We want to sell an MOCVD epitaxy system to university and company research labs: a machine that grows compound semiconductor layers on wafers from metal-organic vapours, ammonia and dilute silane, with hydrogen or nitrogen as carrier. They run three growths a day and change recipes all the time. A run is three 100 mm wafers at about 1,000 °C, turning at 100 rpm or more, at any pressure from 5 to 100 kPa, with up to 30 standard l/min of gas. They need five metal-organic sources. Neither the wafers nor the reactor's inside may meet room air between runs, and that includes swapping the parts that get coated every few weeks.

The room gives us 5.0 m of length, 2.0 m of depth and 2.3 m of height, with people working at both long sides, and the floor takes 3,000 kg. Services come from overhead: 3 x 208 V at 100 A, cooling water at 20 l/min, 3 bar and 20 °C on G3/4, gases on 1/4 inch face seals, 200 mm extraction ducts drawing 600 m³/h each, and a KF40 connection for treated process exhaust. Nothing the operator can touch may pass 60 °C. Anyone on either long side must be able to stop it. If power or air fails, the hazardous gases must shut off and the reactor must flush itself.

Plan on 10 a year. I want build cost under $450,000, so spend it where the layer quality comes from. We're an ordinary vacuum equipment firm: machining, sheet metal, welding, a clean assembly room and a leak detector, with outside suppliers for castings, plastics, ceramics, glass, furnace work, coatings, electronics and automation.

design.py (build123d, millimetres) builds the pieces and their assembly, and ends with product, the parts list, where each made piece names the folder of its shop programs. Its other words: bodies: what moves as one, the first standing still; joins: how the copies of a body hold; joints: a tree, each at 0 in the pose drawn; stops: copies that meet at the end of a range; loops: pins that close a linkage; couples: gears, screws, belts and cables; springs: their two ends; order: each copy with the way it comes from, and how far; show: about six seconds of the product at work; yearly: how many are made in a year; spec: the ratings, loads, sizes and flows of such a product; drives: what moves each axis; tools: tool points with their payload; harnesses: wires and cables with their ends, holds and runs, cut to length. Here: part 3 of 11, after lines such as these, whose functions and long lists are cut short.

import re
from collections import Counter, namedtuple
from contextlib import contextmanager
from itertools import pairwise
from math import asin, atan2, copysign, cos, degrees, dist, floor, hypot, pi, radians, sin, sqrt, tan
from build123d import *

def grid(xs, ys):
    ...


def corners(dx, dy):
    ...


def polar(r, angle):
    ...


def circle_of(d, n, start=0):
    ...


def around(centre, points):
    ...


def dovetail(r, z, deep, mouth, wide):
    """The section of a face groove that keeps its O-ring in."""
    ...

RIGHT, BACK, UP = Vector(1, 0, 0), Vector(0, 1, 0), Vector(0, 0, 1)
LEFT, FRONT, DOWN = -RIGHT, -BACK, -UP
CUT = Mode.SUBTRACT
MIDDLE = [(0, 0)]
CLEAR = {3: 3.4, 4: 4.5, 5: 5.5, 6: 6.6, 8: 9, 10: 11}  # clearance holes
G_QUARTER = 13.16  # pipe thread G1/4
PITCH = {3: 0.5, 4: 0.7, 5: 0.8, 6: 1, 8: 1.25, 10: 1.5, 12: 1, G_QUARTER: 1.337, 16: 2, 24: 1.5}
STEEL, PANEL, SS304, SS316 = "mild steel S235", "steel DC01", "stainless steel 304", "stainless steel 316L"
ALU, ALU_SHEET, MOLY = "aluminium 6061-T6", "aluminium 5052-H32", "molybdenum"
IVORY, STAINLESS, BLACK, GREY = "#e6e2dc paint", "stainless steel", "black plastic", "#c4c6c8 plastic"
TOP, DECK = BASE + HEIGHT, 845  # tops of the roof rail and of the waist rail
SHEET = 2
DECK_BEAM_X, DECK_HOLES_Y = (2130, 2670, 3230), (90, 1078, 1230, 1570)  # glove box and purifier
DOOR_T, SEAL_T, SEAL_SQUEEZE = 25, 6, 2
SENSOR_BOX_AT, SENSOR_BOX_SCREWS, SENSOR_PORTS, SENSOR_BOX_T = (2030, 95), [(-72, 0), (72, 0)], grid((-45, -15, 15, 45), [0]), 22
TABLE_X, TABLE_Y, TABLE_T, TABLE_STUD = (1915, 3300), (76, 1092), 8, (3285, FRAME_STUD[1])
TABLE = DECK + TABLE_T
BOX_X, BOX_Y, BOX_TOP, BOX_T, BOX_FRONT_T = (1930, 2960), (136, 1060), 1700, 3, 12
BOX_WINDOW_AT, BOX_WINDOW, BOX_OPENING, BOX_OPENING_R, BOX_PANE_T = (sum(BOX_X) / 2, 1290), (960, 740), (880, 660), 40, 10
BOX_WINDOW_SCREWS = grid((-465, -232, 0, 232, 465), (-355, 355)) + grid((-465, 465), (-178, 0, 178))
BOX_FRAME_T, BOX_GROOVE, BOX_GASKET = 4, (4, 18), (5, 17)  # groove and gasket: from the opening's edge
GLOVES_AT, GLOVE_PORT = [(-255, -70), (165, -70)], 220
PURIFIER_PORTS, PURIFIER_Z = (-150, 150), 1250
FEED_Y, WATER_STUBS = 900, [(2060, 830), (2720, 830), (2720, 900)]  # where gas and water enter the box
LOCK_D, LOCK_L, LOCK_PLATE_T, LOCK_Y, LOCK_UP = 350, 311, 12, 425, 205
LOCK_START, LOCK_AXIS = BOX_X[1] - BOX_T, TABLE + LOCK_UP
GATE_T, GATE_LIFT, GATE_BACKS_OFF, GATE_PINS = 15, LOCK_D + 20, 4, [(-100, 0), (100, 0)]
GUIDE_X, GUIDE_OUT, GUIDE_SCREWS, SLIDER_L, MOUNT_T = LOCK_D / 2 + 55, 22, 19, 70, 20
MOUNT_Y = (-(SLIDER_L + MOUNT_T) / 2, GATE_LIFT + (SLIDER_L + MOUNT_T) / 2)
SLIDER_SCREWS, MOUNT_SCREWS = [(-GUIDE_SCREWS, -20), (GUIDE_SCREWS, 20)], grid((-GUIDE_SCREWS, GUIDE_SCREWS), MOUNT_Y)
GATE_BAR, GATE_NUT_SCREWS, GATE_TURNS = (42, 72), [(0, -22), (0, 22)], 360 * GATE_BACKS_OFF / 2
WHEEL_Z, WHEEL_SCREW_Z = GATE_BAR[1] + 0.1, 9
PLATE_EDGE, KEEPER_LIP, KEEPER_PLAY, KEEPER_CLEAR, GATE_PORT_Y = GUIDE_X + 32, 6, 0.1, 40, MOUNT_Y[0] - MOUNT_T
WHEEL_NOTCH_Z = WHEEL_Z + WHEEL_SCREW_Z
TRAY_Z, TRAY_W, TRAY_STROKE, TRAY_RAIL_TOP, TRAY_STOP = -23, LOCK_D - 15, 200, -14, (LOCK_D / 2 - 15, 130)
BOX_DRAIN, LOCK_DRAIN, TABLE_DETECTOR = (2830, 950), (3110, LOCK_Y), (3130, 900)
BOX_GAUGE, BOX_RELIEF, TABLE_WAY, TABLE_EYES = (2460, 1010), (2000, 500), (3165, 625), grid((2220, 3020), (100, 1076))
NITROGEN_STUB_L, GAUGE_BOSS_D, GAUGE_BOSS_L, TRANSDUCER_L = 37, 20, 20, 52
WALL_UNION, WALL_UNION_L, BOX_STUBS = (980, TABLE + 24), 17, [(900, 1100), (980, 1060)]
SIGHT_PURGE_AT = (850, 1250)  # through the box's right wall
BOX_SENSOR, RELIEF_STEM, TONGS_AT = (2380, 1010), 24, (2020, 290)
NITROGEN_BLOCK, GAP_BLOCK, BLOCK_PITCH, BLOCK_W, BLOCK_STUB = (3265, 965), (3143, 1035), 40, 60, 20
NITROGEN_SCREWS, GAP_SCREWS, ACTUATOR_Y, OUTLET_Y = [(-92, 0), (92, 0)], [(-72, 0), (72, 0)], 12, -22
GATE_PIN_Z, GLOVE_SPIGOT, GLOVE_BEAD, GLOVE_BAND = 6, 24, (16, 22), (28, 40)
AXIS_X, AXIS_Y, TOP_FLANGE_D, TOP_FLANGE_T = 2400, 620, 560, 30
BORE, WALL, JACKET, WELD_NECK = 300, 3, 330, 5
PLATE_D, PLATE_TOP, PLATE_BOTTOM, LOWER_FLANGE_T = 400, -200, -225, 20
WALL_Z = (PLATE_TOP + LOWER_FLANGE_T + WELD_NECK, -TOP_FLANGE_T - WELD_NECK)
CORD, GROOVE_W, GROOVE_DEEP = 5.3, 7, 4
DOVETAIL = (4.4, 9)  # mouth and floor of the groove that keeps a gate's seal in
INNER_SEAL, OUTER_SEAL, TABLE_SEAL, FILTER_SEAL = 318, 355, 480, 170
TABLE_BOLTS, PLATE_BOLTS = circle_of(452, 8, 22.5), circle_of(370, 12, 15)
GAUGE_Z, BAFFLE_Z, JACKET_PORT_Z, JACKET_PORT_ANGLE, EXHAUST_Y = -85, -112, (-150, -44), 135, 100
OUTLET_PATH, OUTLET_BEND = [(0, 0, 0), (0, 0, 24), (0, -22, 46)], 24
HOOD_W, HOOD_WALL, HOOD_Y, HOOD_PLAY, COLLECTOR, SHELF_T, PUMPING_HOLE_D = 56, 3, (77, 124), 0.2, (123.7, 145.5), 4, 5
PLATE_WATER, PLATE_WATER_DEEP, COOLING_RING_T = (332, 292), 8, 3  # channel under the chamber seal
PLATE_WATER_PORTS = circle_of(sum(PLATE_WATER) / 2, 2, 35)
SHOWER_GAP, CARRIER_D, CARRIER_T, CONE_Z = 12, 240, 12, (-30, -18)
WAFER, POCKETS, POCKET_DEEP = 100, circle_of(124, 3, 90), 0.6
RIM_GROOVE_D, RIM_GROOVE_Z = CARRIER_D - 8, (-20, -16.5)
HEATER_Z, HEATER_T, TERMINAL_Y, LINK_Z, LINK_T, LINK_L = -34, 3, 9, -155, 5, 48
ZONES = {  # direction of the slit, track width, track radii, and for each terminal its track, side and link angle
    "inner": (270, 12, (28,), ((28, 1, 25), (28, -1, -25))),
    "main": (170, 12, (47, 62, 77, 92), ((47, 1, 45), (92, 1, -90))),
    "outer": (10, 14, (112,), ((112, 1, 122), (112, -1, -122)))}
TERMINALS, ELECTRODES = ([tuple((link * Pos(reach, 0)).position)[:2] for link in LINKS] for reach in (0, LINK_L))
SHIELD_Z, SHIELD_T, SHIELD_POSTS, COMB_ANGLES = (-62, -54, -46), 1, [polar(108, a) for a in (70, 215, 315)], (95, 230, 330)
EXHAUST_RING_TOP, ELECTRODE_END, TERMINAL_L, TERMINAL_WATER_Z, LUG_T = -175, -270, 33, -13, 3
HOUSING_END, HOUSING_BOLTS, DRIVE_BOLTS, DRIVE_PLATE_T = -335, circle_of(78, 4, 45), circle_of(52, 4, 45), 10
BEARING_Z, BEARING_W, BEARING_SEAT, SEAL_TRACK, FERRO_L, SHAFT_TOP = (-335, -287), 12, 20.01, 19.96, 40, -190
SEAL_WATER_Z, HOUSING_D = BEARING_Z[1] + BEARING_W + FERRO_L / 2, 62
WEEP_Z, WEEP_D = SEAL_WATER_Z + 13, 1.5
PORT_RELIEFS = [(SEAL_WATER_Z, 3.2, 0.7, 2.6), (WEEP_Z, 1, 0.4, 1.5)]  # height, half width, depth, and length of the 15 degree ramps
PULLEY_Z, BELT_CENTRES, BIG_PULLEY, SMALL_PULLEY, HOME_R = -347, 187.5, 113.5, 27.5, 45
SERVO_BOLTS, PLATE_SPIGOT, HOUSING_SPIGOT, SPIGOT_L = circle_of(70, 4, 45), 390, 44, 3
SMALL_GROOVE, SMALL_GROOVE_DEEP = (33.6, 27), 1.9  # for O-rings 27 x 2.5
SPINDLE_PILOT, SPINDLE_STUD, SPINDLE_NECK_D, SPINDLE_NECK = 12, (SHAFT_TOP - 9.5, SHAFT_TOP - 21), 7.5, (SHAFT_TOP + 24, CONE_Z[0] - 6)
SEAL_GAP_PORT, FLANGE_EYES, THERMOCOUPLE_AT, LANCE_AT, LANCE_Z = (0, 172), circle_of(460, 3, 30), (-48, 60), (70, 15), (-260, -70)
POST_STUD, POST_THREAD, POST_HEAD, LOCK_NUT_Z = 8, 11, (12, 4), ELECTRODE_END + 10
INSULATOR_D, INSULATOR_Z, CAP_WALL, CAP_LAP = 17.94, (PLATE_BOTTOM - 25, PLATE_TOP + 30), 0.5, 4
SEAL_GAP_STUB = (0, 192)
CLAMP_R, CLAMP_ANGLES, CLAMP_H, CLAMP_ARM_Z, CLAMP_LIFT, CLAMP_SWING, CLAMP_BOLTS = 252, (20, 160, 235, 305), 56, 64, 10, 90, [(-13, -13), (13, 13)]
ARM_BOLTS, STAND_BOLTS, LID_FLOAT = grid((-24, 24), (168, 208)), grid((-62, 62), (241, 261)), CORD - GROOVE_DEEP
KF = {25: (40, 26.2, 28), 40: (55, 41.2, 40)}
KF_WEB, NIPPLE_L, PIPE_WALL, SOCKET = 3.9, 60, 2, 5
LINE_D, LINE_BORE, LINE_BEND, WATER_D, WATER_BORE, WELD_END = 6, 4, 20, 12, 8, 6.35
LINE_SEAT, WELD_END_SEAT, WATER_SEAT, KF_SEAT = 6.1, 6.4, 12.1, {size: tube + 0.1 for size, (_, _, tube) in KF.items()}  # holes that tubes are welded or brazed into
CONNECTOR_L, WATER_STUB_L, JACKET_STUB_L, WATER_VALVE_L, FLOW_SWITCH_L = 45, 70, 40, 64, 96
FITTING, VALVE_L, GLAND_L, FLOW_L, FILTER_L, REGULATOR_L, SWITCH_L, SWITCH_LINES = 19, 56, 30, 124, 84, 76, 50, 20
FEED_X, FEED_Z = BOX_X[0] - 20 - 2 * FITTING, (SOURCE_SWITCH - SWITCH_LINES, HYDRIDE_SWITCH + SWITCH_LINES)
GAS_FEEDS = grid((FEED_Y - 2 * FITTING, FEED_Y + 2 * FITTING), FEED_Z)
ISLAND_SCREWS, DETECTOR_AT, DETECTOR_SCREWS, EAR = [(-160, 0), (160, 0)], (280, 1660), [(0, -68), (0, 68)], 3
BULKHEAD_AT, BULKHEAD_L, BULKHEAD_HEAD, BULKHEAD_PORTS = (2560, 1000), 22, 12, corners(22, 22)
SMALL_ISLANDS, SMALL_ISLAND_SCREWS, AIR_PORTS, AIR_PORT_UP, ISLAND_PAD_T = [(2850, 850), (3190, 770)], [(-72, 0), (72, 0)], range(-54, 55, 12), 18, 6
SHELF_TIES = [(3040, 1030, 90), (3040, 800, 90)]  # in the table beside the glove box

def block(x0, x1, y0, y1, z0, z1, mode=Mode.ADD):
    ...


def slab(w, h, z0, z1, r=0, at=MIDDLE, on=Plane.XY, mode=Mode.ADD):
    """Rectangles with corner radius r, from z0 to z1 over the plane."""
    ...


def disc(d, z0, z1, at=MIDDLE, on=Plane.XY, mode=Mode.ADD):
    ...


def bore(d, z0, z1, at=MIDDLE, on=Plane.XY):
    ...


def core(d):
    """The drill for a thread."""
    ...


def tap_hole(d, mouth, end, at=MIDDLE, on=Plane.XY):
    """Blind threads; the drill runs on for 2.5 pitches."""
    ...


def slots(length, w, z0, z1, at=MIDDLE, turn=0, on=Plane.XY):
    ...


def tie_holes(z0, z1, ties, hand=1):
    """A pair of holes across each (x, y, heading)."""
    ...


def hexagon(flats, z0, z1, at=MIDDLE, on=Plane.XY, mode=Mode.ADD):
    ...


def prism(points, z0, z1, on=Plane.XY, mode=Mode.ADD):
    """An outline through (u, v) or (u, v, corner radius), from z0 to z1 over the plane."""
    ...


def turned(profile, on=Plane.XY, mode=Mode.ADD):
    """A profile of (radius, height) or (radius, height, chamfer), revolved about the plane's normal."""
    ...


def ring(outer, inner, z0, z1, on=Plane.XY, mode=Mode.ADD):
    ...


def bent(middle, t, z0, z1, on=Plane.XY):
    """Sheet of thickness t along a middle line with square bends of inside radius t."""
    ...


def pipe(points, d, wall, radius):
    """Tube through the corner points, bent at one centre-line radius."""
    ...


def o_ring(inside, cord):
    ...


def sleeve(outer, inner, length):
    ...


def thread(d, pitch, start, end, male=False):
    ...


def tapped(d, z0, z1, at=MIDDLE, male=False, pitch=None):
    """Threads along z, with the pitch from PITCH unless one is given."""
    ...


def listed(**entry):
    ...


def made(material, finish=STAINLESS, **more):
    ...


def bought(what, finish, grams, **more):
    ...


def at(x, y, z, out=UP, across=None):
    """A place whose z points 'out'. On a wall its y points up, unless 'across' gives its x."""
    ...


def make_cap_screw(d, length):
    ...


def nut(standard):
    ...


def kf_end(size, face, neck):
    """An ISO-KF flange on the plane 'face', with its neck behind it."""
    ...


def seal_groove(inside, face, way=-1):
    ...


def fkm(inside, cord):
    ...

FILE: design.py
@fkm(INNER_SEAL, CORD)
def make_chamber_seal():
    return o_ring(INNER_SEAL, CORD)


@fkm(OUTER_SEAL, CORD)
def make_outer_lid_seal():
    return o_ring(OUTER_SEAL, CORD)


@fkm(TABLE_SEAL, CORD)
def make_table_seal():
    return o_ring(TABLE_SEAL, CORD)


@fkm(FILTER_SEAL, CORD)
def make_filter_seal():
    return o_ring(FILTER_SEAL, CORD)


@fkm(GLOVE_PORT + 8, CORD)
def make_glove_port_seal():
    return o_ring(GLOVE_PORT + 8, CORD)


@fkm(27, 2.5)
def make_feedthrough_seal():
    return o_ring(27, 2.5)


@fkm(8, 2)
def make_small_seal():
    return o_ring(8, 2)


@listed(bought="ISO4035 M24x1.5", finish=STAINLESS)
def make_thin_nut_m24():
    return nut("ISO4035 M24x1.5")


@listed(bought="ISO4035 M10", finish="brass", material="brass C360")
def make_thin_nut_m10():
    return nut("ISO4035 M10")


def grub_screw(d, length):
    with BuildPart() as part:
        disc(d, -length, 0)
        hexagon(d / 2, -d / 2, 0, mode=CUT)
    return part.part


@listed(bought="ISO4026 M4x6", finish=STAINLESS)
def make_set_screw():
    return grub_screw(4, 6)


@listed(bought="ISO4026 M6x8", finish=STAINLESS)
def make_wheel_set_screw():
    return grub_screw(6, 8)


def dowel(d, length):
    with BuildPart() as part:
        disc(d, 0, length)
        chamfer(part.edges().filter_by(GeomType.CIRCLE), 0.4)
    return part.part


def e_clip(groove, outside, thick):
    with BuildPart() as part:
        ring(outside, groove, 0, thick)
        block(0, outside, -0.42 * groove, 0.42 * groove, 0, thick, CUT)
    return part.part


@listed(bought="DIN6799 12", finish=STAINLESS)
def make_pivot_clip():
    return e_clip(12, 23, 1.3)


@listed(bought="DIN6799 8", finish=STAINLESS)
def make_crank_clip():
    return e_clip(8, 16, 1)


# ---------------------------------------------------------------- glove box


@made(SS304)
def make_box_table():
    with BuildPart() as part:
        block(*TABLE_X, *TABLE_Y, 0, TABLE_T)
        fillet(part.edges().filter_by(Axis.Z), 8)
        bore(PLATE_D + 26, 0, TABLE_T, [(AXIS_X, AXIS_Y)])
        bore(CLEAR[8], 0, TABLE_T, around((AXIS_X, AXIS_Y), TABLE_BOLTS))
        bore(CLEAR[6], 0, TABLE_T, grid(DECK_BEAM_X, DECK_HOLES_Y[:2]))
        bore(KF_SEAT[25], 0, TABLE_T, [BOX_DRAIN])
        bore(45, 0, TABLE_T, [LOCK_DRAIN, TABLE_WAY])
        bore(WATER_SEAT, 0, TABLE_T, WATER_STUBS)
        bore(50.5, 0, TABLE_T, [BULKHEAD_AT])
        bore(G_QUARTER, 0, TABLE_T, [BOX_GAUGE, BOX_SENSOR])
        bore(RELIEF_STEM, 0, TABLE_T, [BOX_RELIEF])
        bore(4, 0, TABLE_T, around(NITROGEN_BLOCK, [p[::-1] for p in NITROGEN_SCREWS]) + around(GAP_BLOCK, GAP_SCREWS))
        tie_holes(0, TABLE_T, SHELF_TIES)
        bore(CLEAR[10], 0, TABLE_T, TABLE_EYES)  # eye bolts M10 with nuts
        bore(4, 0, TABLE_T, around(TABLE_DETECTOR, DETECTOR_SCREWS) + around(SMALL_ISLANDS[1], SMALL_ISLAND_SCREWS) + around(SENSOR_BOX_AT, SENSOR_BOX_SCREWS))
    return part.part


@made(SS304)
def make_island_pad():
    """Takes the valve island's screws, so that no hole pierces the box's floor."""
    with BuildPart() as part:
        slab(170, 70, 0, ISLAND_PAD_T, 6)
        bore(4, 0, ISLAND_PAD_T, SMALL_ISLAND_SCREWS)
    return part.part


@made(SS304)
def make_box_shell():
    left, right, rear = BOX_X[0] + BOX_T / 2, BOX_X[1] - BOX_T / 2, BOX_Y[1] - BOX_T / 2
    with BuildPart() as part:
        bent([(left, BOX_Y[0]), (left, rear), (right, rear), (right, BOX_Y[0])], BOX_T, TABLE, BOX_TOP)
        bore(LOCK_D + 2 * WALL + 0.2, right - BOX_T, right + BOX_T, [(LOCK_Y, LOCK_AXIS)], Plane.YZ)
        bore(12, right - BOX_T, right + BOX_T, [WALL_UNION], Plane.YZ)
        bore(LINE_SEAT, right - BOX_T, right + BOX_T, [*BOX_STUBS, SIGHT_PURGE_AT], Plane.YZ)
        bore(20, left - BOX_T, left + BOX_T, GAS_FEEDS, Plane.YZ)
        bore(KF_SEAT[40], rear - BOX_T, rear + BOX_T, [(PURIFIER_Z, AXIS_X + x) for x in PURIFIER_PORTS], Plane.ZX)
    return part.part


@made(SS316)
def make_gas_feed_plate():
    pitch = 4 * FITTING, abs(FEED_Z[1] - FEED_Z[0])
    with BuildPart() as part:
        slab(pitch[0] + 40, pitch[1] + 40, 0, 8, 10)
        bore(WELD_END_SEAT, 0, 8, corners(*pitch))
    return part.part


@made(SS316)
def make_nitrogen_stub():
    """Takes a push-in or compression fitting for tube 6."""
    return sleeve(LINE_D, LINE_BORE, NITROGEN_STUB_L)


@bought("bulkhead union for tube 4, M12 x 1, with bonded seal", STAINLESS, 28, threads=tapped(12, 0, -10, male=True))
def make_wall_union():
    with BuildPart() as part:
        disc(10, -BOX_T - WALL_UNION_L, WALL_UNION_L)
        disc(12, -10, 0)
        disc(19, 0, 1.5)
        hexagon(16, 1.5, 8)
        bore(3, -BOX_T - WALL_UNION_L, WALL_UNION_L)
    return part.part


@bought("two-way relief valve M24 x 1.5 with seal, bore 20, opens at 15 mbar", STAINLESS, 320, threads=tapped(RELIEF_STEM, 0, -TABLE_T, male=True))
def make_box_relief_valve():
    """Guards window and gloves if a refill or roughing valve sticks: it passes the scroll pump's 12 m3/h at 17 mbar."""
    with BuildPart() as part:
        disc(RELIEF_STEM, -TABLE_T, 0)
        hexagon(36, 0, 12)
        turned([(0, 12), (28, 12, 3), (28, 70, 2), (0, 70)])
        bore(20, -TABLE_T, 62)
        for side in (Plane.XZ, Plane.YZ):
            bore(13, -28, 28, [(0, 52)], side)
    return part.part


@made(SS304)
def make_box_roof():
    with BuildPart() as part:
        block(*BOX_X, *BOX_Y, 0, BOX_T)
        fillet(part.edges().filter_by(Axis.Z).group_by(Axis.Y)[-1], 2 * BOX_T)
    return part.part


def round_opening(band, z0, z1):
    """A flat ring that follows the window's opening."""
    with BuildPart(mode=Mode.PRIVATE) as part:
        for out, mode in zip(reversed(band), (Mode.ADD, CUT)):
            slab(BOX_OPENING[0] + 2 * out, BOX_OPENING[1] + 2 * out, z0, z1, BOX_OPENING_R + out, mode=mode)
    return part.part


@made(SS304)
def make_box_front():
    """The window's threads are blind, so that none leads past the gasket."""
    with BuildPart() as part:
        block(*BOX_X, TABLE, BOX_TOP + BOX_T, 0, BOX_FRONT_T)
        slab(*BOX_OPENING, 0, BOX_FRONT_T, BOX_OPENING_R, [BOX_WINDOW_AT], mode=CUT)
        add(Pos(*BOX_WINDOW_AT) * round_opening(BOX_GROOVE, BOX_FRONT_T - SEAL_T + SEAL_SQUEEZE, BOX_FRONT_T), mode=CUT)
        tap_hole(5, BOX_FRONT_T, BOX_FRONT_T - 7.5, around(BOX_WINDOW_AT, BOX_WINDOW_SCREWS))
    return part.part


def box_window_blank(thick, hole):
    slab(*BOX_WINDOW, 0, thick, 15)
    bore(hole, 0, thick, BOX_WINDOW_SCREWS)


@made("foam", "black rubber")
def make_box_gasket():
    """Closed-cell sponge, squeezed by a third when the window lies hard on the front."""
    return round_opening(BOX_GASKET, 0, SEAL_T)


@made("PC", "clear")
def make_box_window():
    """Its holes leave room for its growth with heat."""
    with BuildPart() as part:
        box_window_blank(BOX_PANE_T, CLEAR[6])
        bore(GLOVE_PORT + 0.4, 0, BOX_PANE_T, GLOVES_AT)
    return part.part


@made(SS304)
def make_box_window_frame():
    with BuildPart() as part:
        box_window_blank(BOX_FRAME_T, CLEAR[5])
        slab(*BOX_OPENING, 0, BOX_FRAME_T, BOX_OPENING_R, mode=CUT)
    return part.part


@made("acetal (POM)", "white plastic", threads=tapped(GLOVE_PORT, -6, -GLOVE_SPIGOT, male=True, pitch=3))
def make_glove_port():
    r = GLOVE_PORT / 2
    with BuildPart() as part:
        turned([(r - 10, -GLOVE_SPIGOT, 2), (r, -GLOVE_SPIGOT, 2), (r, 0), (r + 15, 0), (r + 15, 10, 1), (r, 10), (r, 50, 2), (r - 10, 50, 2)])
        ring(GLOVE_PORT, GLOVE_PORT - 4.4, -6, 0, mode=CUT)  # thread relief
        ring(GLOVE_PORT, GLOVE_PORT - 4, *GLOVE_BEAD, mode=CUT)
        seal_groove(GLOVE_PORT + 8, 0, 1)
    return part.part


@made("acetal (POM)", "white plastic", threads=tapped(GLOVE_PORT, 0, GLOVE_SPIGOT - BOX_PANE_T, pitch=3))
def make_glove_port_nut():
    r, high = GLOVE_PORT / 2, GLOVE_SPIGOT - BOX_PANE_T
    with BuildPart() as part:
        turned([(r, 0), (r + 15, 0, 0.5), (r + 15, high, 1), (r, high)])
        bore(6, high - 7, high, circle_of(GLOVE_PORT + 16, 4, 20))  # for a pin spanner
    return part.part


@bought("worm drive clamp 210-230 x 12", STAINLESS, 65, material=SS304)
def make_glove_clamp():
    r, (low, high) = GLOVE_PORT / 2 + 0.7, GLOVE_BAND
    worm = [(r + 5.5, (low + high) / 2)]
    with BuildPart() as part:
        ring(2 * r + 1.6, 2 * r, low, high)
        slab(11, 14, -9, 9, 3, worm, Plane.YZ)
        hexagon(7, 9, 16, worm, Plane.YZ)
    return part.part


@bought("butyl box glove for port 220", "black rubber", 380, material="rubber")
def make_glove():
    r, (low, high) = GLOVE_PORT / 2, GLOVE_BEAD
    arm = [(0, r - 11, r - 11), (30, 80, 80), (60, 62, 50), (90, 48, 20)]  # angle round the droop, half width, half depth
    droop, wrist = 140, Plane((0, -140, -170), RIGHT, FRONT)
    with BuildPart() as part:
        for skin, mode in ((0, Mode.ADD), (1.5, CUT)):
            for angle, wide, deep in arm:
                with BuildSketch(Plane(Pos(0, -droop, -30) * Rot(-angle, 0, 0) * Pos(0, droop, 0))):
                    Ellipse(wide + 0.01 - skin, deep - skin)
            loft(mode=mode)
        slab(100, 44, -2, 60, 20, on=wrist)
        for x, length in ((-36, 115), (-12, 135), (12, 140), (36, 130)):
            turned([(0, 55), (10.5, 55), (10, length - 8), (6, length), (0, length)], Plane(wrist.location * Pos(x, 0)))
        turned([(0, 0), (12, 0), (11, 62), (6, 70), (0, 70)], Plane(wrist.location * Pos(36, 0, 20) * Rot(0, 40, 0)))
        turned([(r - 13, -32), (r - 10.5, -32), (r - 10.5, 50), (r - 0.3, 50), (r - 0.3, high), (r - 2, high), (r - 2, low), (r + 4, low), (r + 4, high), (r + 1, high), (r + 1, 51.5), (r - 13, 51.5)])
    return part.part


@bought("inert gas purifier 40 m3/h with blower, oxygen and moisture probes, RS-485, 208 V 900 W", "#d5d7d8 paint", 62000)
def make_purifier():
    face, middle = BOX_Y[1] - BOX_T + NIPPLE_L + KF_WEB, sum(DECK_HOLES_Y[2:]) / 2
    with BuildPart() as part:
        slab(590, 400, 0, 4, 10, [(0, middle)])
        slab(460, 380, 4, 560, 12, [(0, middle)])
        disc(220, 560, 680, [(-100, middle)])  # column
        disc(150, 560, 640, [(120, middle)])  # blower
        for x in PURIFIER_PORTS:
            kf_end(40, Plane(at(x, face, PURIFIER_Z - DECK, FRONT)), middle - 190 - face)
        hexagon(13, 680, 686, around((-100, middle), circle_of(190, 8)))
        slab(380, 300, -middle - 193, -middle - 190, 8, [(0, 360)], Plane.XZ)  # service cover
        slab(300, 8, -middle - 190, -middle - 186, at=grid([0], range(60, 170, 20)), on=Plane.XZ, mode=CUT)
        bore(36, -middle, -face, grid(PURIFIER_PORTS, [PURIFIER_Z - DECK]), Plane.XZ)  # way through the bed
        bore(60, PURIFIER_PORTS[0] - 30, PURIFIER_PORTS[1] + 30, [(middle, PURIFIER_Z - DECK)], Plane.YZ)
        bore(CLEAR[6], 0, 4, grid([x - AXIS_X for x in DECK_BEAM_X[:2]], DECK_HOLES_Y[2:]))
    return part.part


# ---------------------------------------------------------------- airlock; a gate's z points away from its end plate


LOCK_PORTS = {270: KF_SEAT[25], 0: LINE_SEAT, 90: GAUGE_BOSS_D - 4}  # pump, nitrogen, gauge


def lock_port(angle, out=0):
    return at(*polar(LOCK_D / 2 + out, angle), LOCK_DRAIN[0] - LOCK_START, Vector(polar(1, angle)))


@made(SS304)
def make_gauge_boss():
    spigot = LOCK_PORTS[90] / 2 - 0.05
    with BuildPart() as part:
        turned([(2, -WALL), (spigot, -WALL, 0.3), (spigot, 0), (GAUGE_BOSS_D / 2, 0), (GAUGE_BOSS_D / 2, GAUGE_BOSS_L, 0.5), (2, GAUGE_BOSS_L)])
        tap_hole(G_QUARTER, GAUGE_BOSS_L, GAUGE_BOSS_L - 12)
    return part.part


def transducer():
    with BuildPart() as part:
        turned([(1.5, -8), (G_QUARTER / 2, -8), (G_QUARTER / 2, 0), (10.5, 0), (10.5, TRANSDUCER_L, 1), (0, TRANSDUCER_L), (0, 4), (1.5, 4)])
        hexagon(22, 5, 13)
        m12_sockets(TRANSDUCER_L - 10, MIDDLE)
    return part.part


@bought("absolute pressure transducer 0-110 kPa, G1/4 with seal, M12 socket, 24 V 1 W", STAINLESS, 95, threads=tapped(G_QUARTER, 0, -8, male=True))
def make_airlock_gauge():
    return transducer()


@bought("pressure transducer -2 to 2 kPa, G1/4 with seal, M12 socket, 24 V 1 W", STAINLESS, 95, threads=tapped(G_QUARTER, 0, -8, male=True))
def make_box_gauge():
    return transducer()


@bought("hydrogen and hydride sensor for inert gas, G1/4 with seal, M12 socket, 24 V 2 W", STAINLESS, 110, threads=tapped(G_QUARTER, 0, -8, male=True))
def make_box_gas_sensor():
    return transducer()


@made(SS304)
def make_airlock_tube():
    with BuildPart() as part:
        ring(LOCK_D + 2 * WALL, LOCK_D, 0, LOCK_L)
        for angle, d in LOCK_PORTS.items():
            bore(d, -5, 5, on=Plane(lock_port(angle)))
    return part.part


@made(SS304)
def make_airlock_end_plate():
    with BuildPart() as part:
        block(-PLATE_EDGE, PLATE_EDGE, -LOCK_UP, MOUNT_Y[1] + 20, -LOCK_PLATE_T, 0)
        slab(LOCK_D + 30, 400, -LOCK_PLATE_T, 0, 30, [(0, LOCK_UP + 200)], mode=CUT)
        bore(LOCK_D, -LOCK_PLATE_T, 0)
        bore(5, -LOCK_PLATE_T, 0, around((-GUIDE_X, 0), MOUNT_SCREWS) + around((GUIDE_X, 0), MOUNT_SCREWS))
    return part.part


@made(SS304)
def make_gate_keeper():
    """The gate's bar drops behind two of these, which take the screw's thrust. Set with a gauge for welding."""
    seat = GATE_BAR[1] + KEEPER_PLAY
    with BuildPart() as part:
        prism([(0, -10), (20, -10), (20, seat + 18, 6), (-KEEPER_LIP, seat + 18, 3), (-KEEPER_LIP, seat), (0, seat)], 0, LOCK_PLATE_T)
    return part.part


@made(SS304)
def make_tray_rail():
    """The exhaust ring passes between the two rails on the tray, the liner end-on once the tray is drawn off its stop screws."""
    low, high, inner = TRAY_Z - 7, TRAY_RAIL_TOP, TRAY_W / 2 - 14
    with BuildPart() as part:
        prism([(inner, low), *((sqrt((LOCK_D / 2) ** 2 - y * y), y) for y in (low, high)), (inner, high)], -150, 150)
        block(0, TRAY_W / 2 + 0.6, TRAY_Z, TRAY_Z + SHEET + 0.3, -150, 150, CUT)
        bore(4, low, high, grid((-TRAY_STOP[1], TRAY_STOP[1]), TRAY_STOP[:1]), Plane.ZX)
    return part.part


@made(SS304)
def make_airlock_tray():
    with BuildPart() as part:
        slab(300, TRAY_W, 0, SHEET, 8)
        bore(36, 0, SHEET)  # takes the carrier's hub
        slots(70, 16, 0, SHEET, grid((-134, 134), [0]), 90)
        slots(TRAY_STROKE + 4.2, 5, 0, SHEET, grid([TRAY_STROKE / 2 - TRAY_STOP[1]], (-TRAY_STOP[0], TRAY_STOP[0])))
    return part.part


@made(ALU, "aluminium")
def make_airlock_gate():
    r = (OUTER_SEAL + CORD) / 2
    with BuildPart() as part:
        turned([(0, 0), (LOCK_D / 2 + 23, 0, 0.5), (LOCK_D / 2 + 23, GATE_T, 2), (0, GATE_T)])
        turned(dovetail(r, 0, GROOVE_DEEP, *DOVETAIL), mode=CUT)
        bore(9.8, GATE_PIN_Z - 1, GATE_T, GATE_PINS)
        bore(9.97, GATE_PIN_Z, GATE_T, GATE_PINS)  # the pins are 0.03 tight
        tap_hole(5, GATE_T, GATE_T - 8, GATE_NUT_SCREWS)
    return part.part


@listed(bought="ISO2338 10x50", finish=STAINLESS)
def make_gate_pin():
    return dowel(10, 50)


GATE_NUT_FLANGE, GATE_NUT_TOP = GATE_T + 10, GATE_BAR[0] - 4 - GATE_BACKS_OFF

@made("bronze CuSn12", "bronze", threads=tapped(16, GATE_T, GATE_NUT_TOP))
def make_gate_nut():
    """Left-handed, so that the wheel shuts the gate clockwise."""
    with BuildPart() as part:
        turned([(8, GATE_T), (30, GATE_T, 0.5), (30, GATE_NUT_FLANGE, 0.5), (15, GATE_NUT_FLANGE), (15, GATE_NUT_TOP, 0.5), (8, GATE_NUT_TOP)])
        bore(CLEAR[5], GATE_T, GATE_NUT_FLANGE, GATE_NUT_SCREWS)
    return part.part


@made(SS304, threads=tapped(16, GATE_T + 4, GATE_BAR[0] - 8, male=True))
def make_gate_screw():
    tip, collar = GATE_T + 4, GATE_BAR[0]
    with BuildPart() as part:
        turned([(0, tip), (8, tip, 1.5), (8, collar - 4), (13, collar - 4, 0.3), (13, collar, 0.3), (5.98, collar), (5.98, GATE_BAR[1] + 22, 0.8), (0, GATE_BAR[1] + 22)])
        ring(16, 13, collar - 8, collar - 4, mode=CUT)  # thread relief
        slab(4, 12, WHEEL_NOTCH_Z - 3.1, WHEEL_NOTCH_Z + 3.1, at=[(6, 0)], mode=CUT)  # the set screw in it keeps the wheel on when the gate is drawn back
    return part.part


@made(ALU, "aluminium")
def make_gate_bar():
    with BuildPart() as part:
        slab(2 * PLATE_EDGE - 2, 60, *GATE_BAR)
        chamfer(part.edges().group_by(Axis.Z)[-1], 1)  # leads it in behind the keepers
        bore(12, *GATE_BAR)
        bore(10.3, *GATE_BAR, GATE_PINS)
        bore(CLEAR[5], *GATE_BAR, around((-GUIDE_X, 0), SLIDER_SCREWS) + around((GUIDE_X, 0), SLIDER_SCREWS))
    return part.part


@bought("disc handwheel 125, bore 12", BLACK, 260, threads=[thread(6, 1, (6, 0, WHEEL_SCREW_Z), (13, 0, WHEEL_SCREW_Z))])
def make_handwheel():
    with BuildPart() as part:
        turned([(6, 0), (13, 0), (13, 17), (50, 22), (53, 18), (60, 18), (62.5, 22), (62.5, 30), (60, 34), (53, 34), (50, 28), (6, 23)])
        bore(24, 15, 30, circle_of(68, 3, 60))
        bore(6, 0, 13, [(0, WHEEL_SCREW_Z)], Plane.YZ)
    return part.part


def guide_block(length, y=0):
    block(-25, 25, y - length / 2, y + length / 2, 0, GATE_BAR[0] - 2)


def slider(d):
    with BuildPart() as part:
        block(-25, 25, -SLIDER_L / 2, SLIDER_L / 2, 3, GATE_BAR[0])
        bore(d + 0.05, -SLIDER_L, SLIDER_L, [(GUIDE_OUT, 0)], Plane.ZX)
        bore(5, GATE_BAR[0] - 14, GATE_BAR[0], SLIDER_SCREWS)
    return part.part


RODLESS, SLIDER_THREADS = "magnet-coupled rodless air cylinder 25 x 370 with floating mount, pilot-operated check valves, speed controls, end lock and two reed switches", tapped(5, GATE_BAR[0], GATE_BAR[0] - 14, SLIDER_SCREWS)


@bought(RODLESS, STAINLESS, 720)
def make_gate_cylinder():
    with BuildPart() as part:
        disc(26, *MOUNT_Y, [(GUIDE_OUT, 0)], Plane.ZX)
        for y in MOUNT_Y:
            guide_block(MOUNT_T, y)
        slab(50, MOUNT_T + 4, 4, 38, 3, [(0, GATE_PORT_Y + 2)])  # check valves
        bore(CLEAR[5], 0, GATE_BAR[0], MOUNT_SCREWS)
    return part.part


@bought(RODLESS, "aluminium", 420, threads=SLIDER_THREADS)
def make_gate_cylinder_slider():
    return slider(26)


@bought("linear bush block, long, for shaft 16", "aluminium", 330, threads=SLIDER_THREADS)
def make_gate_bush_block():
    return slider(16)


@bought("ground stainless shaft 16 x 420", STAINLESS, 660)
def make_gate_guide_rod():
    return dowel(16, 420)


@made(ALU, "aluminium")
def make_guide_rod_mount():
    with BuildPart() as part:
        guide_block(MOUNT_T)
        turned([(0, -5), (8.02, -5), (8.02, MOUNT_T / 2 - 0.5), (8.52, MOUNT_T / 2), (0, MOUNT_T / 2)], Plane(at(0, 0, GUIDE_OUT, BACK)), CUT)
        bore(CLEAR[5], 0, GATE_BAR[0], grid((-GUIDE_SCREWS, GUIDE_SCREWS), [0]))
    return part.part


# ---------------------------------------------------------------- chamber, electropolished inside


def weld_necks(z0, z1):
    ring(BORE + 2 * WALL, BORE, z0, z1)
    ring(JACKET, JACKET - 2 * SHEET, z0, z1)


CLAMPS = [Rot(0, 0, angle) * Pos(CLAMP_R, 0) for angle in CLAMP_ANGLES]
GAP_DRILLING, GAP_DRILLING_L = Pos(*SEAL_GAP_PORT, -2) * Rot(-135, 0, 0), 28  # slants outward, so that its stub stands clear of the jacket


@made(SS316)
def make_top_flange():
    with BuildPart() as part:
        turned([(BORE / 2, -TOP_FLANGE_T), (TOP_FLANGE_D / 2, -TOP_FLANGE_T, 1), (TOP_FLANGE_D / 2, 0, 1), (BORE / 2, 0, 1.5)])
        weld_necks(WALL_Z[1], -TOP_FLANGE_T)
        seal_groove(INNER_SEAL, 0)
        seal_groove(OUTER_SEAL, 0)
        seal_groove(TABLE_SEAL, -TOP_FLANGE_T, 1)
        ring(349, 339, -2, 0, mode=CUT)  # pumped gap between the lid seals, and its port
        bore(LINE_SEAT, -TOP_FLANGE_T, SOCKET - TOP_FLANGE_T, [SEAL_GAP_STUB])
        bore(5, -TOP_FLANGE_T, 12 - TOP_FLANGE_T, [SEAL_GAP_STUB])
        bore(3, -5, GAP_DRILLING_L, on=Plane(GAP_DRILLING))
        tap_hole(8, -TOP_FLANGE_T, 20 - TOP_FLANGE_T, TABLE_BOLTS)
        tap_hole(8, 0, -16, STAND_BOLTS + FLANGE_EYES)
        for clamp in CLAMPS:
            tap_hole(4, 0, -12, CLAMP_BOLTS, Plane(clamp))
    return part.part


@made(SS316)
def make_bottom_flange():
    """Its skirt centres the base plate."""
    top, skirt, seat = PLATE_TOP + LOWER_FLANGE_T, PLATE_TOP - SPIGOT_L + 0.5, PLATE_SPIGOT / 2
    with BuildPart() as part:
        turned([(BORE / 2, PLATE_TOP), (seat, PLATE_TOP), (seat, skirt, 0.8), (PLATE_D / 2, skirt, 0.5), (PLATE_D / 2, top, 1), (BORE / 2, top)])
        weld_necks(top, WALL_Z[0])
        bore(8, PLATE_TOP, WALL_Z[0], PLATE_BOLTS)
    return part.part


@made(SS316)
def make_chamber_wall():
    with BuildPart() as part:
        ring(BORE + 2 * WALL, BORE, *WALL_Z)
        bore(KF_SEAT[25], 0, BORE, [(0, GAUGE_Z)], Plane.XZ)
    return part.part


JACKET_PORTS = [at(*polar(JACKET / 2 - 3, JACKET_PORT_ANGLE), z, Vector(polar(1, JACKET_PORT_ANGLE))) for z in JACKET_PORT_Z]


@made(SS316)
def make_water_jacket():
    with BuildPart() as part:
        ring(JACKET, JACKET - 2 * SHEET, *WALL_Z)
        bore(KF_SEAT[25], 0, BORE, [(0, GAUGE_Z)], Plane.XZ)
        for port in JACKET_PORTS:
            bore(WATER_SEAT, -5, 5, on=Plane(port))
    return part.part


@made(SS316)
def make_jacket_baffle():
    """Open opposite the ports, so that the water goes round the wall twice."""
    with BuildPart() as part:
        ring(JACKET - 2 * SHEET - 1, BORE + 2 * WALL, 0, SHEET)
        block(-JACKET, 0, -25, 25, 0, SHEET, CUT)
    return part.part


@made(SS316)
def make_jacket_stub():
    return sleeve(WATER_D, WATER_BORE, JACKET_STUB_L)


@made(SS316)
def make_jacket_outlet():
    """Leaves just under the top flange, so that the jacket fills, and dips under the table."""
    with BuildPart() as part:
        pipe(OUTLET_PATH, WATER_D, (WATER_D - WATER_BORE) / 2, OUTLET_BEND)
    return part.part


@made(SS316, threads=tapped(6, PLATE_TOP, PLATE_TOP - 12, SHIELD_POSTS) + tapped(6, PLATE_BOTTOM, PLATE_BOTTOM + 12, HOUSING_BOLTS))
def make_base_plate():
    top, end, spigot = PLATE_TOP, PLATE_BOTTOM, PLATE_SPIGOT / 2 - 0.1
    with BuildPart() as part:
        turned([(11, end + SPIGOT_L), (HOUSING_SPIGOT / 2, end + SPIGOT_L), (HOUSING_SPIGOT / 2, end, 0.8), (PLATE_D / 2, end, 1),
                (PLATE_D / 2, top - SPIGOT_L, 0.5), (spigot, top - SPIGOT_L), (spigot, top, 0.8), (11, top, 0.5)])
        seal_groove(INNER_SEAL, top)
        ring(*PLATE_WATER, end, end + PLATE_WATER_DEEP, mode=CUT)
        bore(CLEAR[8], end, top, PLATE_BOLTS)
        bore(26, end, top, ELECTRODES)  # baseplate hole 26
        bore(KF[40][2] - 2 * PIPE_WALL, end, top, [(0, EXHAUST_Y)])
        bore(KF_SEAT[40], end, end + SOCKET, [(0, EXHAUST_Y)])
        bore(LINE_SEAT, end, top, [LANCE_AT])
        bore(3.5, end, top, [THERMOCOUPLE_AT])
        tap_hole(G_QUARTER, end, end + 12, [THERMOCOUPLE_AT])
        tap_hole(6, end, end + 12, HOUSING_BOLTS)
        tap_hole(6, top, top - 12, SHIELD_POSTS)
    return part.part


@made(SS316)
def make_cooling_ring():
    """Closes the base plate's channel. Both seams lie on the air side, so that no weld parts water from vacuum."""
    with BuildPart() as part:
        ring(PLATE_WATER[0] + 8, PLATE_WATER[1] - 8, 0, COOLING_RING_T)
        bore(WATER_SEAT, 0, COOLING_RING_T, PLATE_WATER_PORTS)
    return part.part


@made(SS316)
def make_exhaust_ring():
    """Collects the spent gas outside the purged heater space, and centres the liner and the shield drum. Its notch drops over the hood."""
    top, under, (inner, outer) = EXHAUST_RING_TOP, EXHAUST_RING_TOP - SHELF_T, COLLECTOR
    with BuildPart() as part:
        ring(BORE - 1, CARRIER_D + 2, PLATE_TOP, top + 5)
        for heights in ((PLATE_TOP, under), (top, top + 5)):
            ring(2 * outer, 2 * inner, *heights, mode=CUT)
        slab(HOOD_W + 2 * HOOD_PLAY, 30, PLATE_TOP, under, at=[(0, CARRIER_D / 2)], mode=CUT)
        bore(PUMPING_HOLE_D, under, top, circle_of(265, 24))
    return part.part


@made(SS316)
def make_exhaust_hood():
    """Joins the exhaust ring's channel to the port in the base plate."""
    (back, mouth), high = HOOD_Y, EXHAUST_RING_TOP - SHELF_T - HOOD_PLAY - PLATE_TOP
    with BuildPart() as part:
        block(-HOOD_W / 2, HOOD_W / 2, back, mouth, 0, high)
        slab(HOOD_W - 2 * HOOD_WALL, 2 * (mouth - back - HOOD_WALL), 0, high - HOOD_WALL, 8, [(0, mouth)], mode=CUT)
    return part.part


@made("quartz glass", "clear")
def make_liner():
    return sleeve(290, 280, -EXHAUST_RING_TOP - 2)


@made(MOLY, "grey steel")
def make_shield_drum():
    return sleeve(250, 248, -EXHAUST_RING_TOP - 27)


@bought("capacitance manometer 133 kPa, KF25, 24 V 5 W", STAINLESS, 650)
def make_manometer():
    with BuildPart() as part:
        kf_end(25, Plane.XY, 40)
        disc(66, -130, -40)
    return part.part


@made(SS316)
def make_purge_lance():
    """Its nitrogen fills the heater space and leaves between drum and carrier, which keeps the process gas out."""
    return sleeve(LINE_D, LINE_BORE, LANCE_Z[1] - LANCE_Z[0])


@bought("thermocouple type C, molybdenum sheath 3.2, in a G1/4 vacuum gland, with lead", STAINLESS, 60, threads=tapped(G_QUARTER, 0, 9, male=True))
def make_thermocouple():
    """The limiter's own sensor, 3 under the main heater."""
    with BuildPart() as part:
        disc(3.2, 0, HEATER_Z - 3 - PLATE_BOTTOM)
        disc(G_QUARTER, 0, 9)
        hexagon(19, -8, 0)
        hexagon(12, -22, -8)
        disc(7, -45, -22)
    return part.part


# ---------------------------------------------------------------- heater

GRAPHITE, WHITE_CERAMIC = "graphite", "white plastic"


def heater(zone):
    """Concentric tracks, slit along +x and joined in series at alternate sides of the slit."""
    _, wide, radii, ends = ZONES[zone]
    with BuildPart() as part:
        with BuildSketch():
            Circle(radii[-1] + wide / 2)
            Circle(radii[0] - wide / 2, mode=CUT)
            for k, (a, b) in enumerate(zip(radii, radii[1:])):
                r = (a + b) / 2
                bridge = degrees(asin((wide + 3.5) / r))
                start, end = (bridge, 360) if k % 2 else (0, 360 - bridge)
                SlotArc(Edge.make_circle(r, start_angle=start, end_angle=end), b - a - wide, mode=CUT)
            Rectangle(CARRIER_D, 4, align=(Align.MIN, Align.CENTER), mode=CUT)
        extrude(amount=HEATER_T)
        bore(CLEAR[4], 0, HEATER_T, [(sqrt(r * r - TERMINAL_Y ** 2), side * TERMINAL_Y) for r, side, _ in ends])
    return part.part


@made("graphite", GRAPHITE)
def make_inner_heater():
    return heater("inner")


@made("graphite", GRAPHITE)
def make_main_heater():
    return heater("main")


@made("graphite", GRAPHITE)
def make_outer_heater():
    return heater("outer")


COMB_TABS = grid((45, 95), [0])


@made(MOLY, "grey steel")
def make_heat_shield():
    with BuildPart() as part:
        ring(CARRIER_D, 24, 0, SHIELD_T)
        bore(14, 0, SHIELD_T, TERMINALS)
        bore(CLEAR[4], 0, SHIELD_T, SHIELD_POSTS)
        bore(6, 0, SHIELD_T, [THERMOCOUPLE_AT])
        for angle in COMB_ANGLES:
            slab(10.3, 5.2, 0, SHIELD_T, at=COMB_TABS, on=Plane(Rot(0, 0, angle)), mode=CUT)
    return part.part


@made("ceramic BN", WHITE_CERAMIC)
def make_heater_support():
    with BuildPart() as part:
        block(22, 119, -2.5, 2.5, 0, HEATER_Z - SHIELD_Z[-1] - SHIELD_T)
        slab(10, 5, -4, 0, at=COMB_TABS)
    return part.part


SHIELD_POST_L = SHIELD_Z[0] - PLATE_TOP


def stud_post(d, length, stud):
    """The cross hole takes a tommy bar and vents the blind thread."""
    with BuildPart() as part:
        turned([(0, -POST_STUD), (stud / 2, -POST_STUD, 0.7), (stud / 2, 0), (d / 2, 0), (d / 2, length, 0.3), (0, length)])
        ring(stud, stud - 1.5 * PITCH[stud], -2 * PITCH[stud], 0, mode=CUT)  # thread relief
        tap_hole(4, length, length - POST_THREAD)
        bore(core(4), length - POST_THREAD - 6, length)
        bore(2.5, -d, d, [(0, length - POST_THREAD - 4)], Plane.XZ)
    return part.part


@made(MOLY, "grey steel", threads=tapped(6, -2, -POST_STUD, male=True) + tapped(4, SHIELD_POST_L, SHIELD_POST_L - POST_THREAD))
def make_shield_post():
    with BuildPart() as part:
        add(stud_post(10, SHIELD_POST_L, 6))
        bore(1.6, -POST_STUD, 4)  # vents the hole in the base plate
        bore(2.5, -10, 10, [(0, 4)], Plane.XZ)
    return part.part


@made("ceramic Al2O3", WHITE_CERAMIC)
def make_shield_spacer():
    return sleeve(10, CLEAR[4], SHIELD_Z[1] - SHIELD_Z[0] - SHIELD_T)


HEATER_POST_L = HEATER_Z - LINK_Z - LINK_T


@made(MOLY, "grey steel", threads=tapped(5, -1.6, -POST_STUD, male=True) + tapped(4, HEATER_POST_L, HEATER_POST_L - POST_THREAD))
def make_heater_post():
    """Long, so that the copper below stays cool; its head spreads the current into the graphite."""
    with BuildPart() as part:
        add(stud_post(8, HEATER_POST_L, 5))
        ring(POST_HEAD[0], 6, HEATER_POST_L - POST_HEAD[1], HEATER_POST_L)
    return part.part


@made(MOLY, "grey steel", threads=tapped(5, LINK_T, 0))
def make_heater_link():
    with BuildPart() as part:
        slab(LINK_L + 14, 14, 0, LINK_T, 6, [(LINK_L / 2, 0)])
        bore(5, 0, LINK_T)
        bore(CLEAR[4], 0, LINK_T, [(LINK_L, 0)])
    return part.part


@bought("vented molybdenum screw M4 x 12 with captive conical spring washer 11", "grey steel", 3, material=MOLY, threads=tapped(4, 0, -12, male=True))
def make_heater_screw():
    with BuildPart() as part:
        turned([(0, -12), (2, -12), (2, 0), (5.5, 0), (5.5, 0.6), (3.5, 1), (3.5, 4, 0.3), (0, 4)])
        hexagon(3, 1.7, 4, mode=CUT)
    return part.part


@bought("vented molybdenum cap screw M4 x 25", "grey steel", 4, material=MOLY, threads=tapped(4, 0, -25, male=True))
def make_shield_screw():
    return make_cap_screw(4, 25)


@made("nickel alloy Kovar", threads=tapped(24, PLATE_BOTTOM + 1, PLATE_BOTTOM - 15, male=True, pitch=1.5))
def make_electrode_body():
    """Baseplate bolt 25.4."""
    top, end = PLATE_TOP, PLATE_BOTTOM
    with BuildPart() as part:
        turned([(9, end - 15, 0.3), (12, end - 15, 1), (12, end + 4), (12.7, end + 4, 0.4), (12.7, top), (19, top), (19, top + 8, 0.5), (9, top + 8, 0.8)])
        ring(24, 21.8, end + 1, end + 4, mode=CUT)  # thread relief
        ring(*SMALL_GROOVE, top, top + SMALL_GROOVE_DEEP, mode=CUT)
    return part.part


@made("ceramic Al2O3", WHITE_CERAMIC)
def make_electrode_insulator():
    """Brazed outside only; the copper rod is free in its bore."""
    return sleeve(INSULATOR_D, 10.4, INSULATOR_Z[1] - INSULATOR_Z[0])


@made("nickel alloy Kovar")
def make_electrode_cap():
    """Seals the rod to the insulator. Its thin wall takes up the copper's growth, and its neck keeps a braze gap when hot."""
    neck, skirt = 5.07, 9
    with BuildPart() as part:
        turned([(skirt, -CAP_LAP), (skirt + CAP_WALL, -CAP_LAP), (skirt + CAP_WALL, CAP_WALL), (neck + CAP_WALL, CAP_WALL), (neck + CAP_WALL, CAP_LAP), (neck, CAP_LAP), (neck, 0), (skirt, 0)])
    return part.part


@made("copper OFHC", "copper", threads=tapped(10, ELECTRODE_END + 16, ELECTRODE_END, male=True) + tapped(4, LINK_Z, LINK_Z - POST_THREAD))
def make_electrode():
    with BuildPart() as part:
        turned([(0, ELECTRODE_END), (5, ELECTRODE_END, 1), (5, LINK_Z, 0.3), (0, LINK_Z)])
        ring(10, 7.8, ELECTRODE_END + 16, ELECTRODE_END + 18.5, mode=CUT)  # thread relief
        tap_hole(4, LINK_Z, LINK_Z - POST_THREAD)
    return part.part


@made("copper", "copper", threads=tapped(10, 10, -2.5))
def make_cooled_terminal():
    """Water crosses it between two M5 ports; the cable lug is screwed under it."""
    with BuildPart() as part:
        hexagon(22, -TERMINAL_L, 10)
        tap_hole(10, 10, -2.5)
        tap_hole(8, -TERMINAL_L, 11 - TERMINAL_L)
        bore(5, -12, 12, [(0, TERMINAL_WATER_Z)], Plane.XZ)
    return part.part


# ---------------------------------------------------------------- carrier and its drive


@made("graphite", GRAPHITE)
def make_wafer_carrier():
    """Coated with silicon carbide; wafer pockets 100."""
    top, under = -SHOWER_GAP, -SHOWER_GAP - CARRIER_T
    with BuildPart() as part:
        turned([(0, CONE_Z[1] + 1.5), (5.75, CONE_Z[1] + 1.5), (8, CONE_Z[0]), (17, CONE_Z[0]), (17, under), (CARRIER_D / 2, under), (CARRIER_D / 2, top - 1), (CARRIER_D / 2 - 1, top), (0, top)])
        ring(CARRIER_D, RIM_GROOVE_D, *RIM_GROOVE_Z, mode=CUT)  # for the tongs
        bore(WAFER + 1, top - POCKET_DEEP, top, POCKETS)
    return part.part


@made(SS304)
def make_carrier_tongs():
    """Spread by hand, its legs pass between carrier and liner, and its lips spring into the groove in the rim."""
    t, lip, leg, high = 1.5, RIM_GROOVE_D / 2 - 2, CARRIER_D / 2 + 6, 100
    with BuildPart() as part:
        bent([(-lip, t / 2), (-leg, t / 2), (-leg, high), (leg, high), (leg, t / 2), (lip, t / 2)], t, -25, 25, Plane.XZ)
        bore(RIM_GROOVE_D, 0, t)
    return part.part


@bought("sapphire wafer 100", "#8fa3c4 plastic", 16, material="crystal sapphire", prop=True)
def make_wafer():
    with BuildPart() as part:
        disc(WAFER, 0, 0.525)
        block(-20, 20, -WAFER, -sqrt(WAFER ** 2 - 32.5 ** 2) / 2, 0, 1, CUT)
    return part.part


@made(MOLY, "grey steel", threads=tapped(10, *SPINDLE_STUD, male=True))
def make_spindle():
    """Its long neck keeps the carrier's heat from the shaft and the fluid seal."""
    pilot, (relief, tip) = SPINDLE_PILOT / 2 - 0.01, SPINDLE_STUD
    with BuildPart() as part:
        turned([(0, tip), (5, tip, 1), (5, relief + 3), (pilot, relief + 3, 0.5), (pilot, SHAFT_TOP), (8, SHAFT_TOP), (8, CONE_Z[0]), (6, CONE_Z[1]), (0, CONE_Z[1])])
        ring(10, 7.8, relief, relief + 3, mode=CUT)
        ring(16, SPINDLE_NECK_D, *SPINDLE_NECK, mode=CUT)
        slab(2, 16, SHAFT_TOP + 8, SHAFT_TOP + 20, at=grid((-8, 8), [0]), mode=CUT)  # for a 14 spanner
    return part.part


@made("stainless steel 17-4PH", threads=tapped(10, SHAFT_TOP - 7, SHAFT_TOP - 24))
def make_feedthrough_shaft():
    """The bearing seats are 20 k5."""
    end, low, high, seat, free = PULLEY_Z - 30, BEARING_Z[0] + BEARING_W, BEARING_Z[1], BEARING_SEAT / 2, SEAL_TRACK / 2
    with BuildPart() as part:
        turned([(0, end), (7.49, end, 0.8), (7.49, PULLEY_Z), (seat, PULLEY_Z, 0.8), (seat, low), (12.5, low, 0.3), (12.5, high, 0.3), (seat, high),
                (seat, high + BEARING_W), (free, high + BEARING_W + 1), (free, SHAFT_TOP, 1), (SPINDLE_PILOT / 2, SHAFT_TOP, 0.5), (SPINDLE_PILOT / 2, SHAFT_TOP - 7), (0, SHAFT_TOP - 7)])
        tap_hole(10, SHAFT_TOP, SHAFT_TOP - 24)
        bore(2, 0, 12, [(0, SHAFT_TOP - 26)], Plane.XZ)  # vent
        block(6.5, 8, -6, 6, end, PULLEY_Z - 1, CUT)
    return part.part


@made(SS316)
def make_feedthrough_housing():
    """Each port opens into a ramped relief, so that the cartridge's O-rings pass no edge."""
    top, seat, spigot = PLATE_BOTTOM, BEARING_Z[1] + BEARING_W + FERRO_L, HOUSING_SPIGOT / 2 - 0.03
    with BuildPart() as part:
        turned([(21, HOUSING_END + 2), (21.7, HOUSING_END), (HOUSING_D / 2, HOUSING_END, 0.5), (HOUSING_D / 2, top - 12), (48, top - 12, 0.5), (48, top, 0.5),
                (spigot, top), (spigot, top + SPIGOT_L, 0.8), (11, top + SPIGOT_L), (11, seat), (21, seat)])
        ring(*SMALL_GROOVE, top + SPIGOT_L - SMALL_GROOVE_DEEP, top + SPIGOT_L, mode=CUT)
        bore(CLEAR[6], top - 12, top, HOUSING_BOLTS)
        tap_hole(5, HOUSING_END, HOUSING_END + 13, DRIVE_BOLTS)
        bore(5, -HOUSING_D, HOUSING_D, [(0, SEAL_WATER_Z)], Plane.YZ)  # water in and out
        bore(WEEP_D, 0, HOUSING_D, [(0, WEEP_Z)], Plane.XZ)  # water that passes its O-ring shows here, short of the vacuum's
        for z, half, deep, ramp in PORT_RELIEFS:
            turned([(21, z - half - ramp), (21 + deep, z - half), (21 + deep, z + half), (21, z + half + ramp)], mode=CUT)
    return part.part


@bought("magnetic-fluid seal cartridge 20 x 42 x 40, with a water groove and a weep groove between three O-rings", STAINLESS, 290)
def make_fluid_seal():
    with BuildPart() as part:
        ring(42, 20.2, 0, FERRO_L)
        ring(42, 36, FERRO_L / 2 - 6, FERRO_L / 2 + 6, mode=CUT)
        ring(42, 40, *(FERRO_L / 2 + WEEP_Z - SEAL_WATER_Z + side for side in (-1, 1)), mode=CUT)
        bore(36, 0, 1)
    return part.part


@listed(bought="BEARING 6004")
def make_bearing_inner_ring():
    return sleeve(27, 20, BEARING_W)


@listed(bought="BEARING 6004")
def make_bearing_outer_ring():
    return sleeve(42, 27.1, BEARING_W)


@made(SS304)
def make_bearing_spacer():
    return sleeve(41.9, 36, BEARING_Z[1] - BEARING_Z[0] - BEARING_W)


@made(ALU, "aluminium")
def make_drive_plate():
    with BuildPart() as part:
        slab(80, BELT_CENTRES + 100, 0, DRIVE_PLATE_T, 10, [(0, 8 - BELT_CENTRES / 2)])
        bore(36, 0, DRIVE_PLATE_T)
        bore(CLEAR[5], 0, DRIVE_PLATE_T, DRIVE_BOLTS)
        bore(8, 0, DRIVE_PLATE_T, [(0, HOME_R)])
        slots(54.2, 50.2, 0, DRIVE_PLATE_T, [(0, -BELT_CENTRES)], 90)  # the motor shifts to tension the belt
        slots(9.5, CLEAR[5], 0, DRIVE_PLATE_T, around((0, -BELT_CENTRES), SERVO_BOLTS), 90)
    return part.part


SERVO = "servo motor 60 mm, 200 V 200 W, 0.64 N m, with encoder"


@bought(SERVO, "black paint", 850, threads=tapped(5, 0, -9, SERVO_BOLTS))
def make_spindle_motor():
    with BuildPart() as part:
        slab(60, 60, -62, 0, 3)
        disc(54, -82, -62)
        disc(50, 0, 3)
        block(30, 42, -12, 12, -58, -30)
        bore(11.1, -30, 3)
        bore(5, -9, 0, SERVO_BOLTS)
    return part.part


def flatted_shaft(d, inside, length):
    with BuildPart() as part:
        disc(d, -inside, length)
        block(d / 2 - 0.5, d, -d, d, 6, length, CUT)
    return part.part


@bought(SERVO, "steel", 48)
def make_spindle_motor_shaft():
    return flatted_shaft(11, 30, 35)


def pulley(outside, hub, shaft):
    r, rim = outside / 2, outside / 2 + 3
    with BuildPart() as part:
        turned([(shaft / 2, 0), (hub / 2, 0), (hub / 2, 10), (rim, 10), (rim, 12), (r, 12), (r, 28), (rim, 28), (rim, 30), (shaft / 2, 30)])
        bore(4, 0, hub, [(0, 5)], Plane.YZ)
        if r > HOME_R:
            bore(3.97, 10, 19, [(0, -HOME_R)])  # reamed for the home flag, 0.03 tight
    return part.part
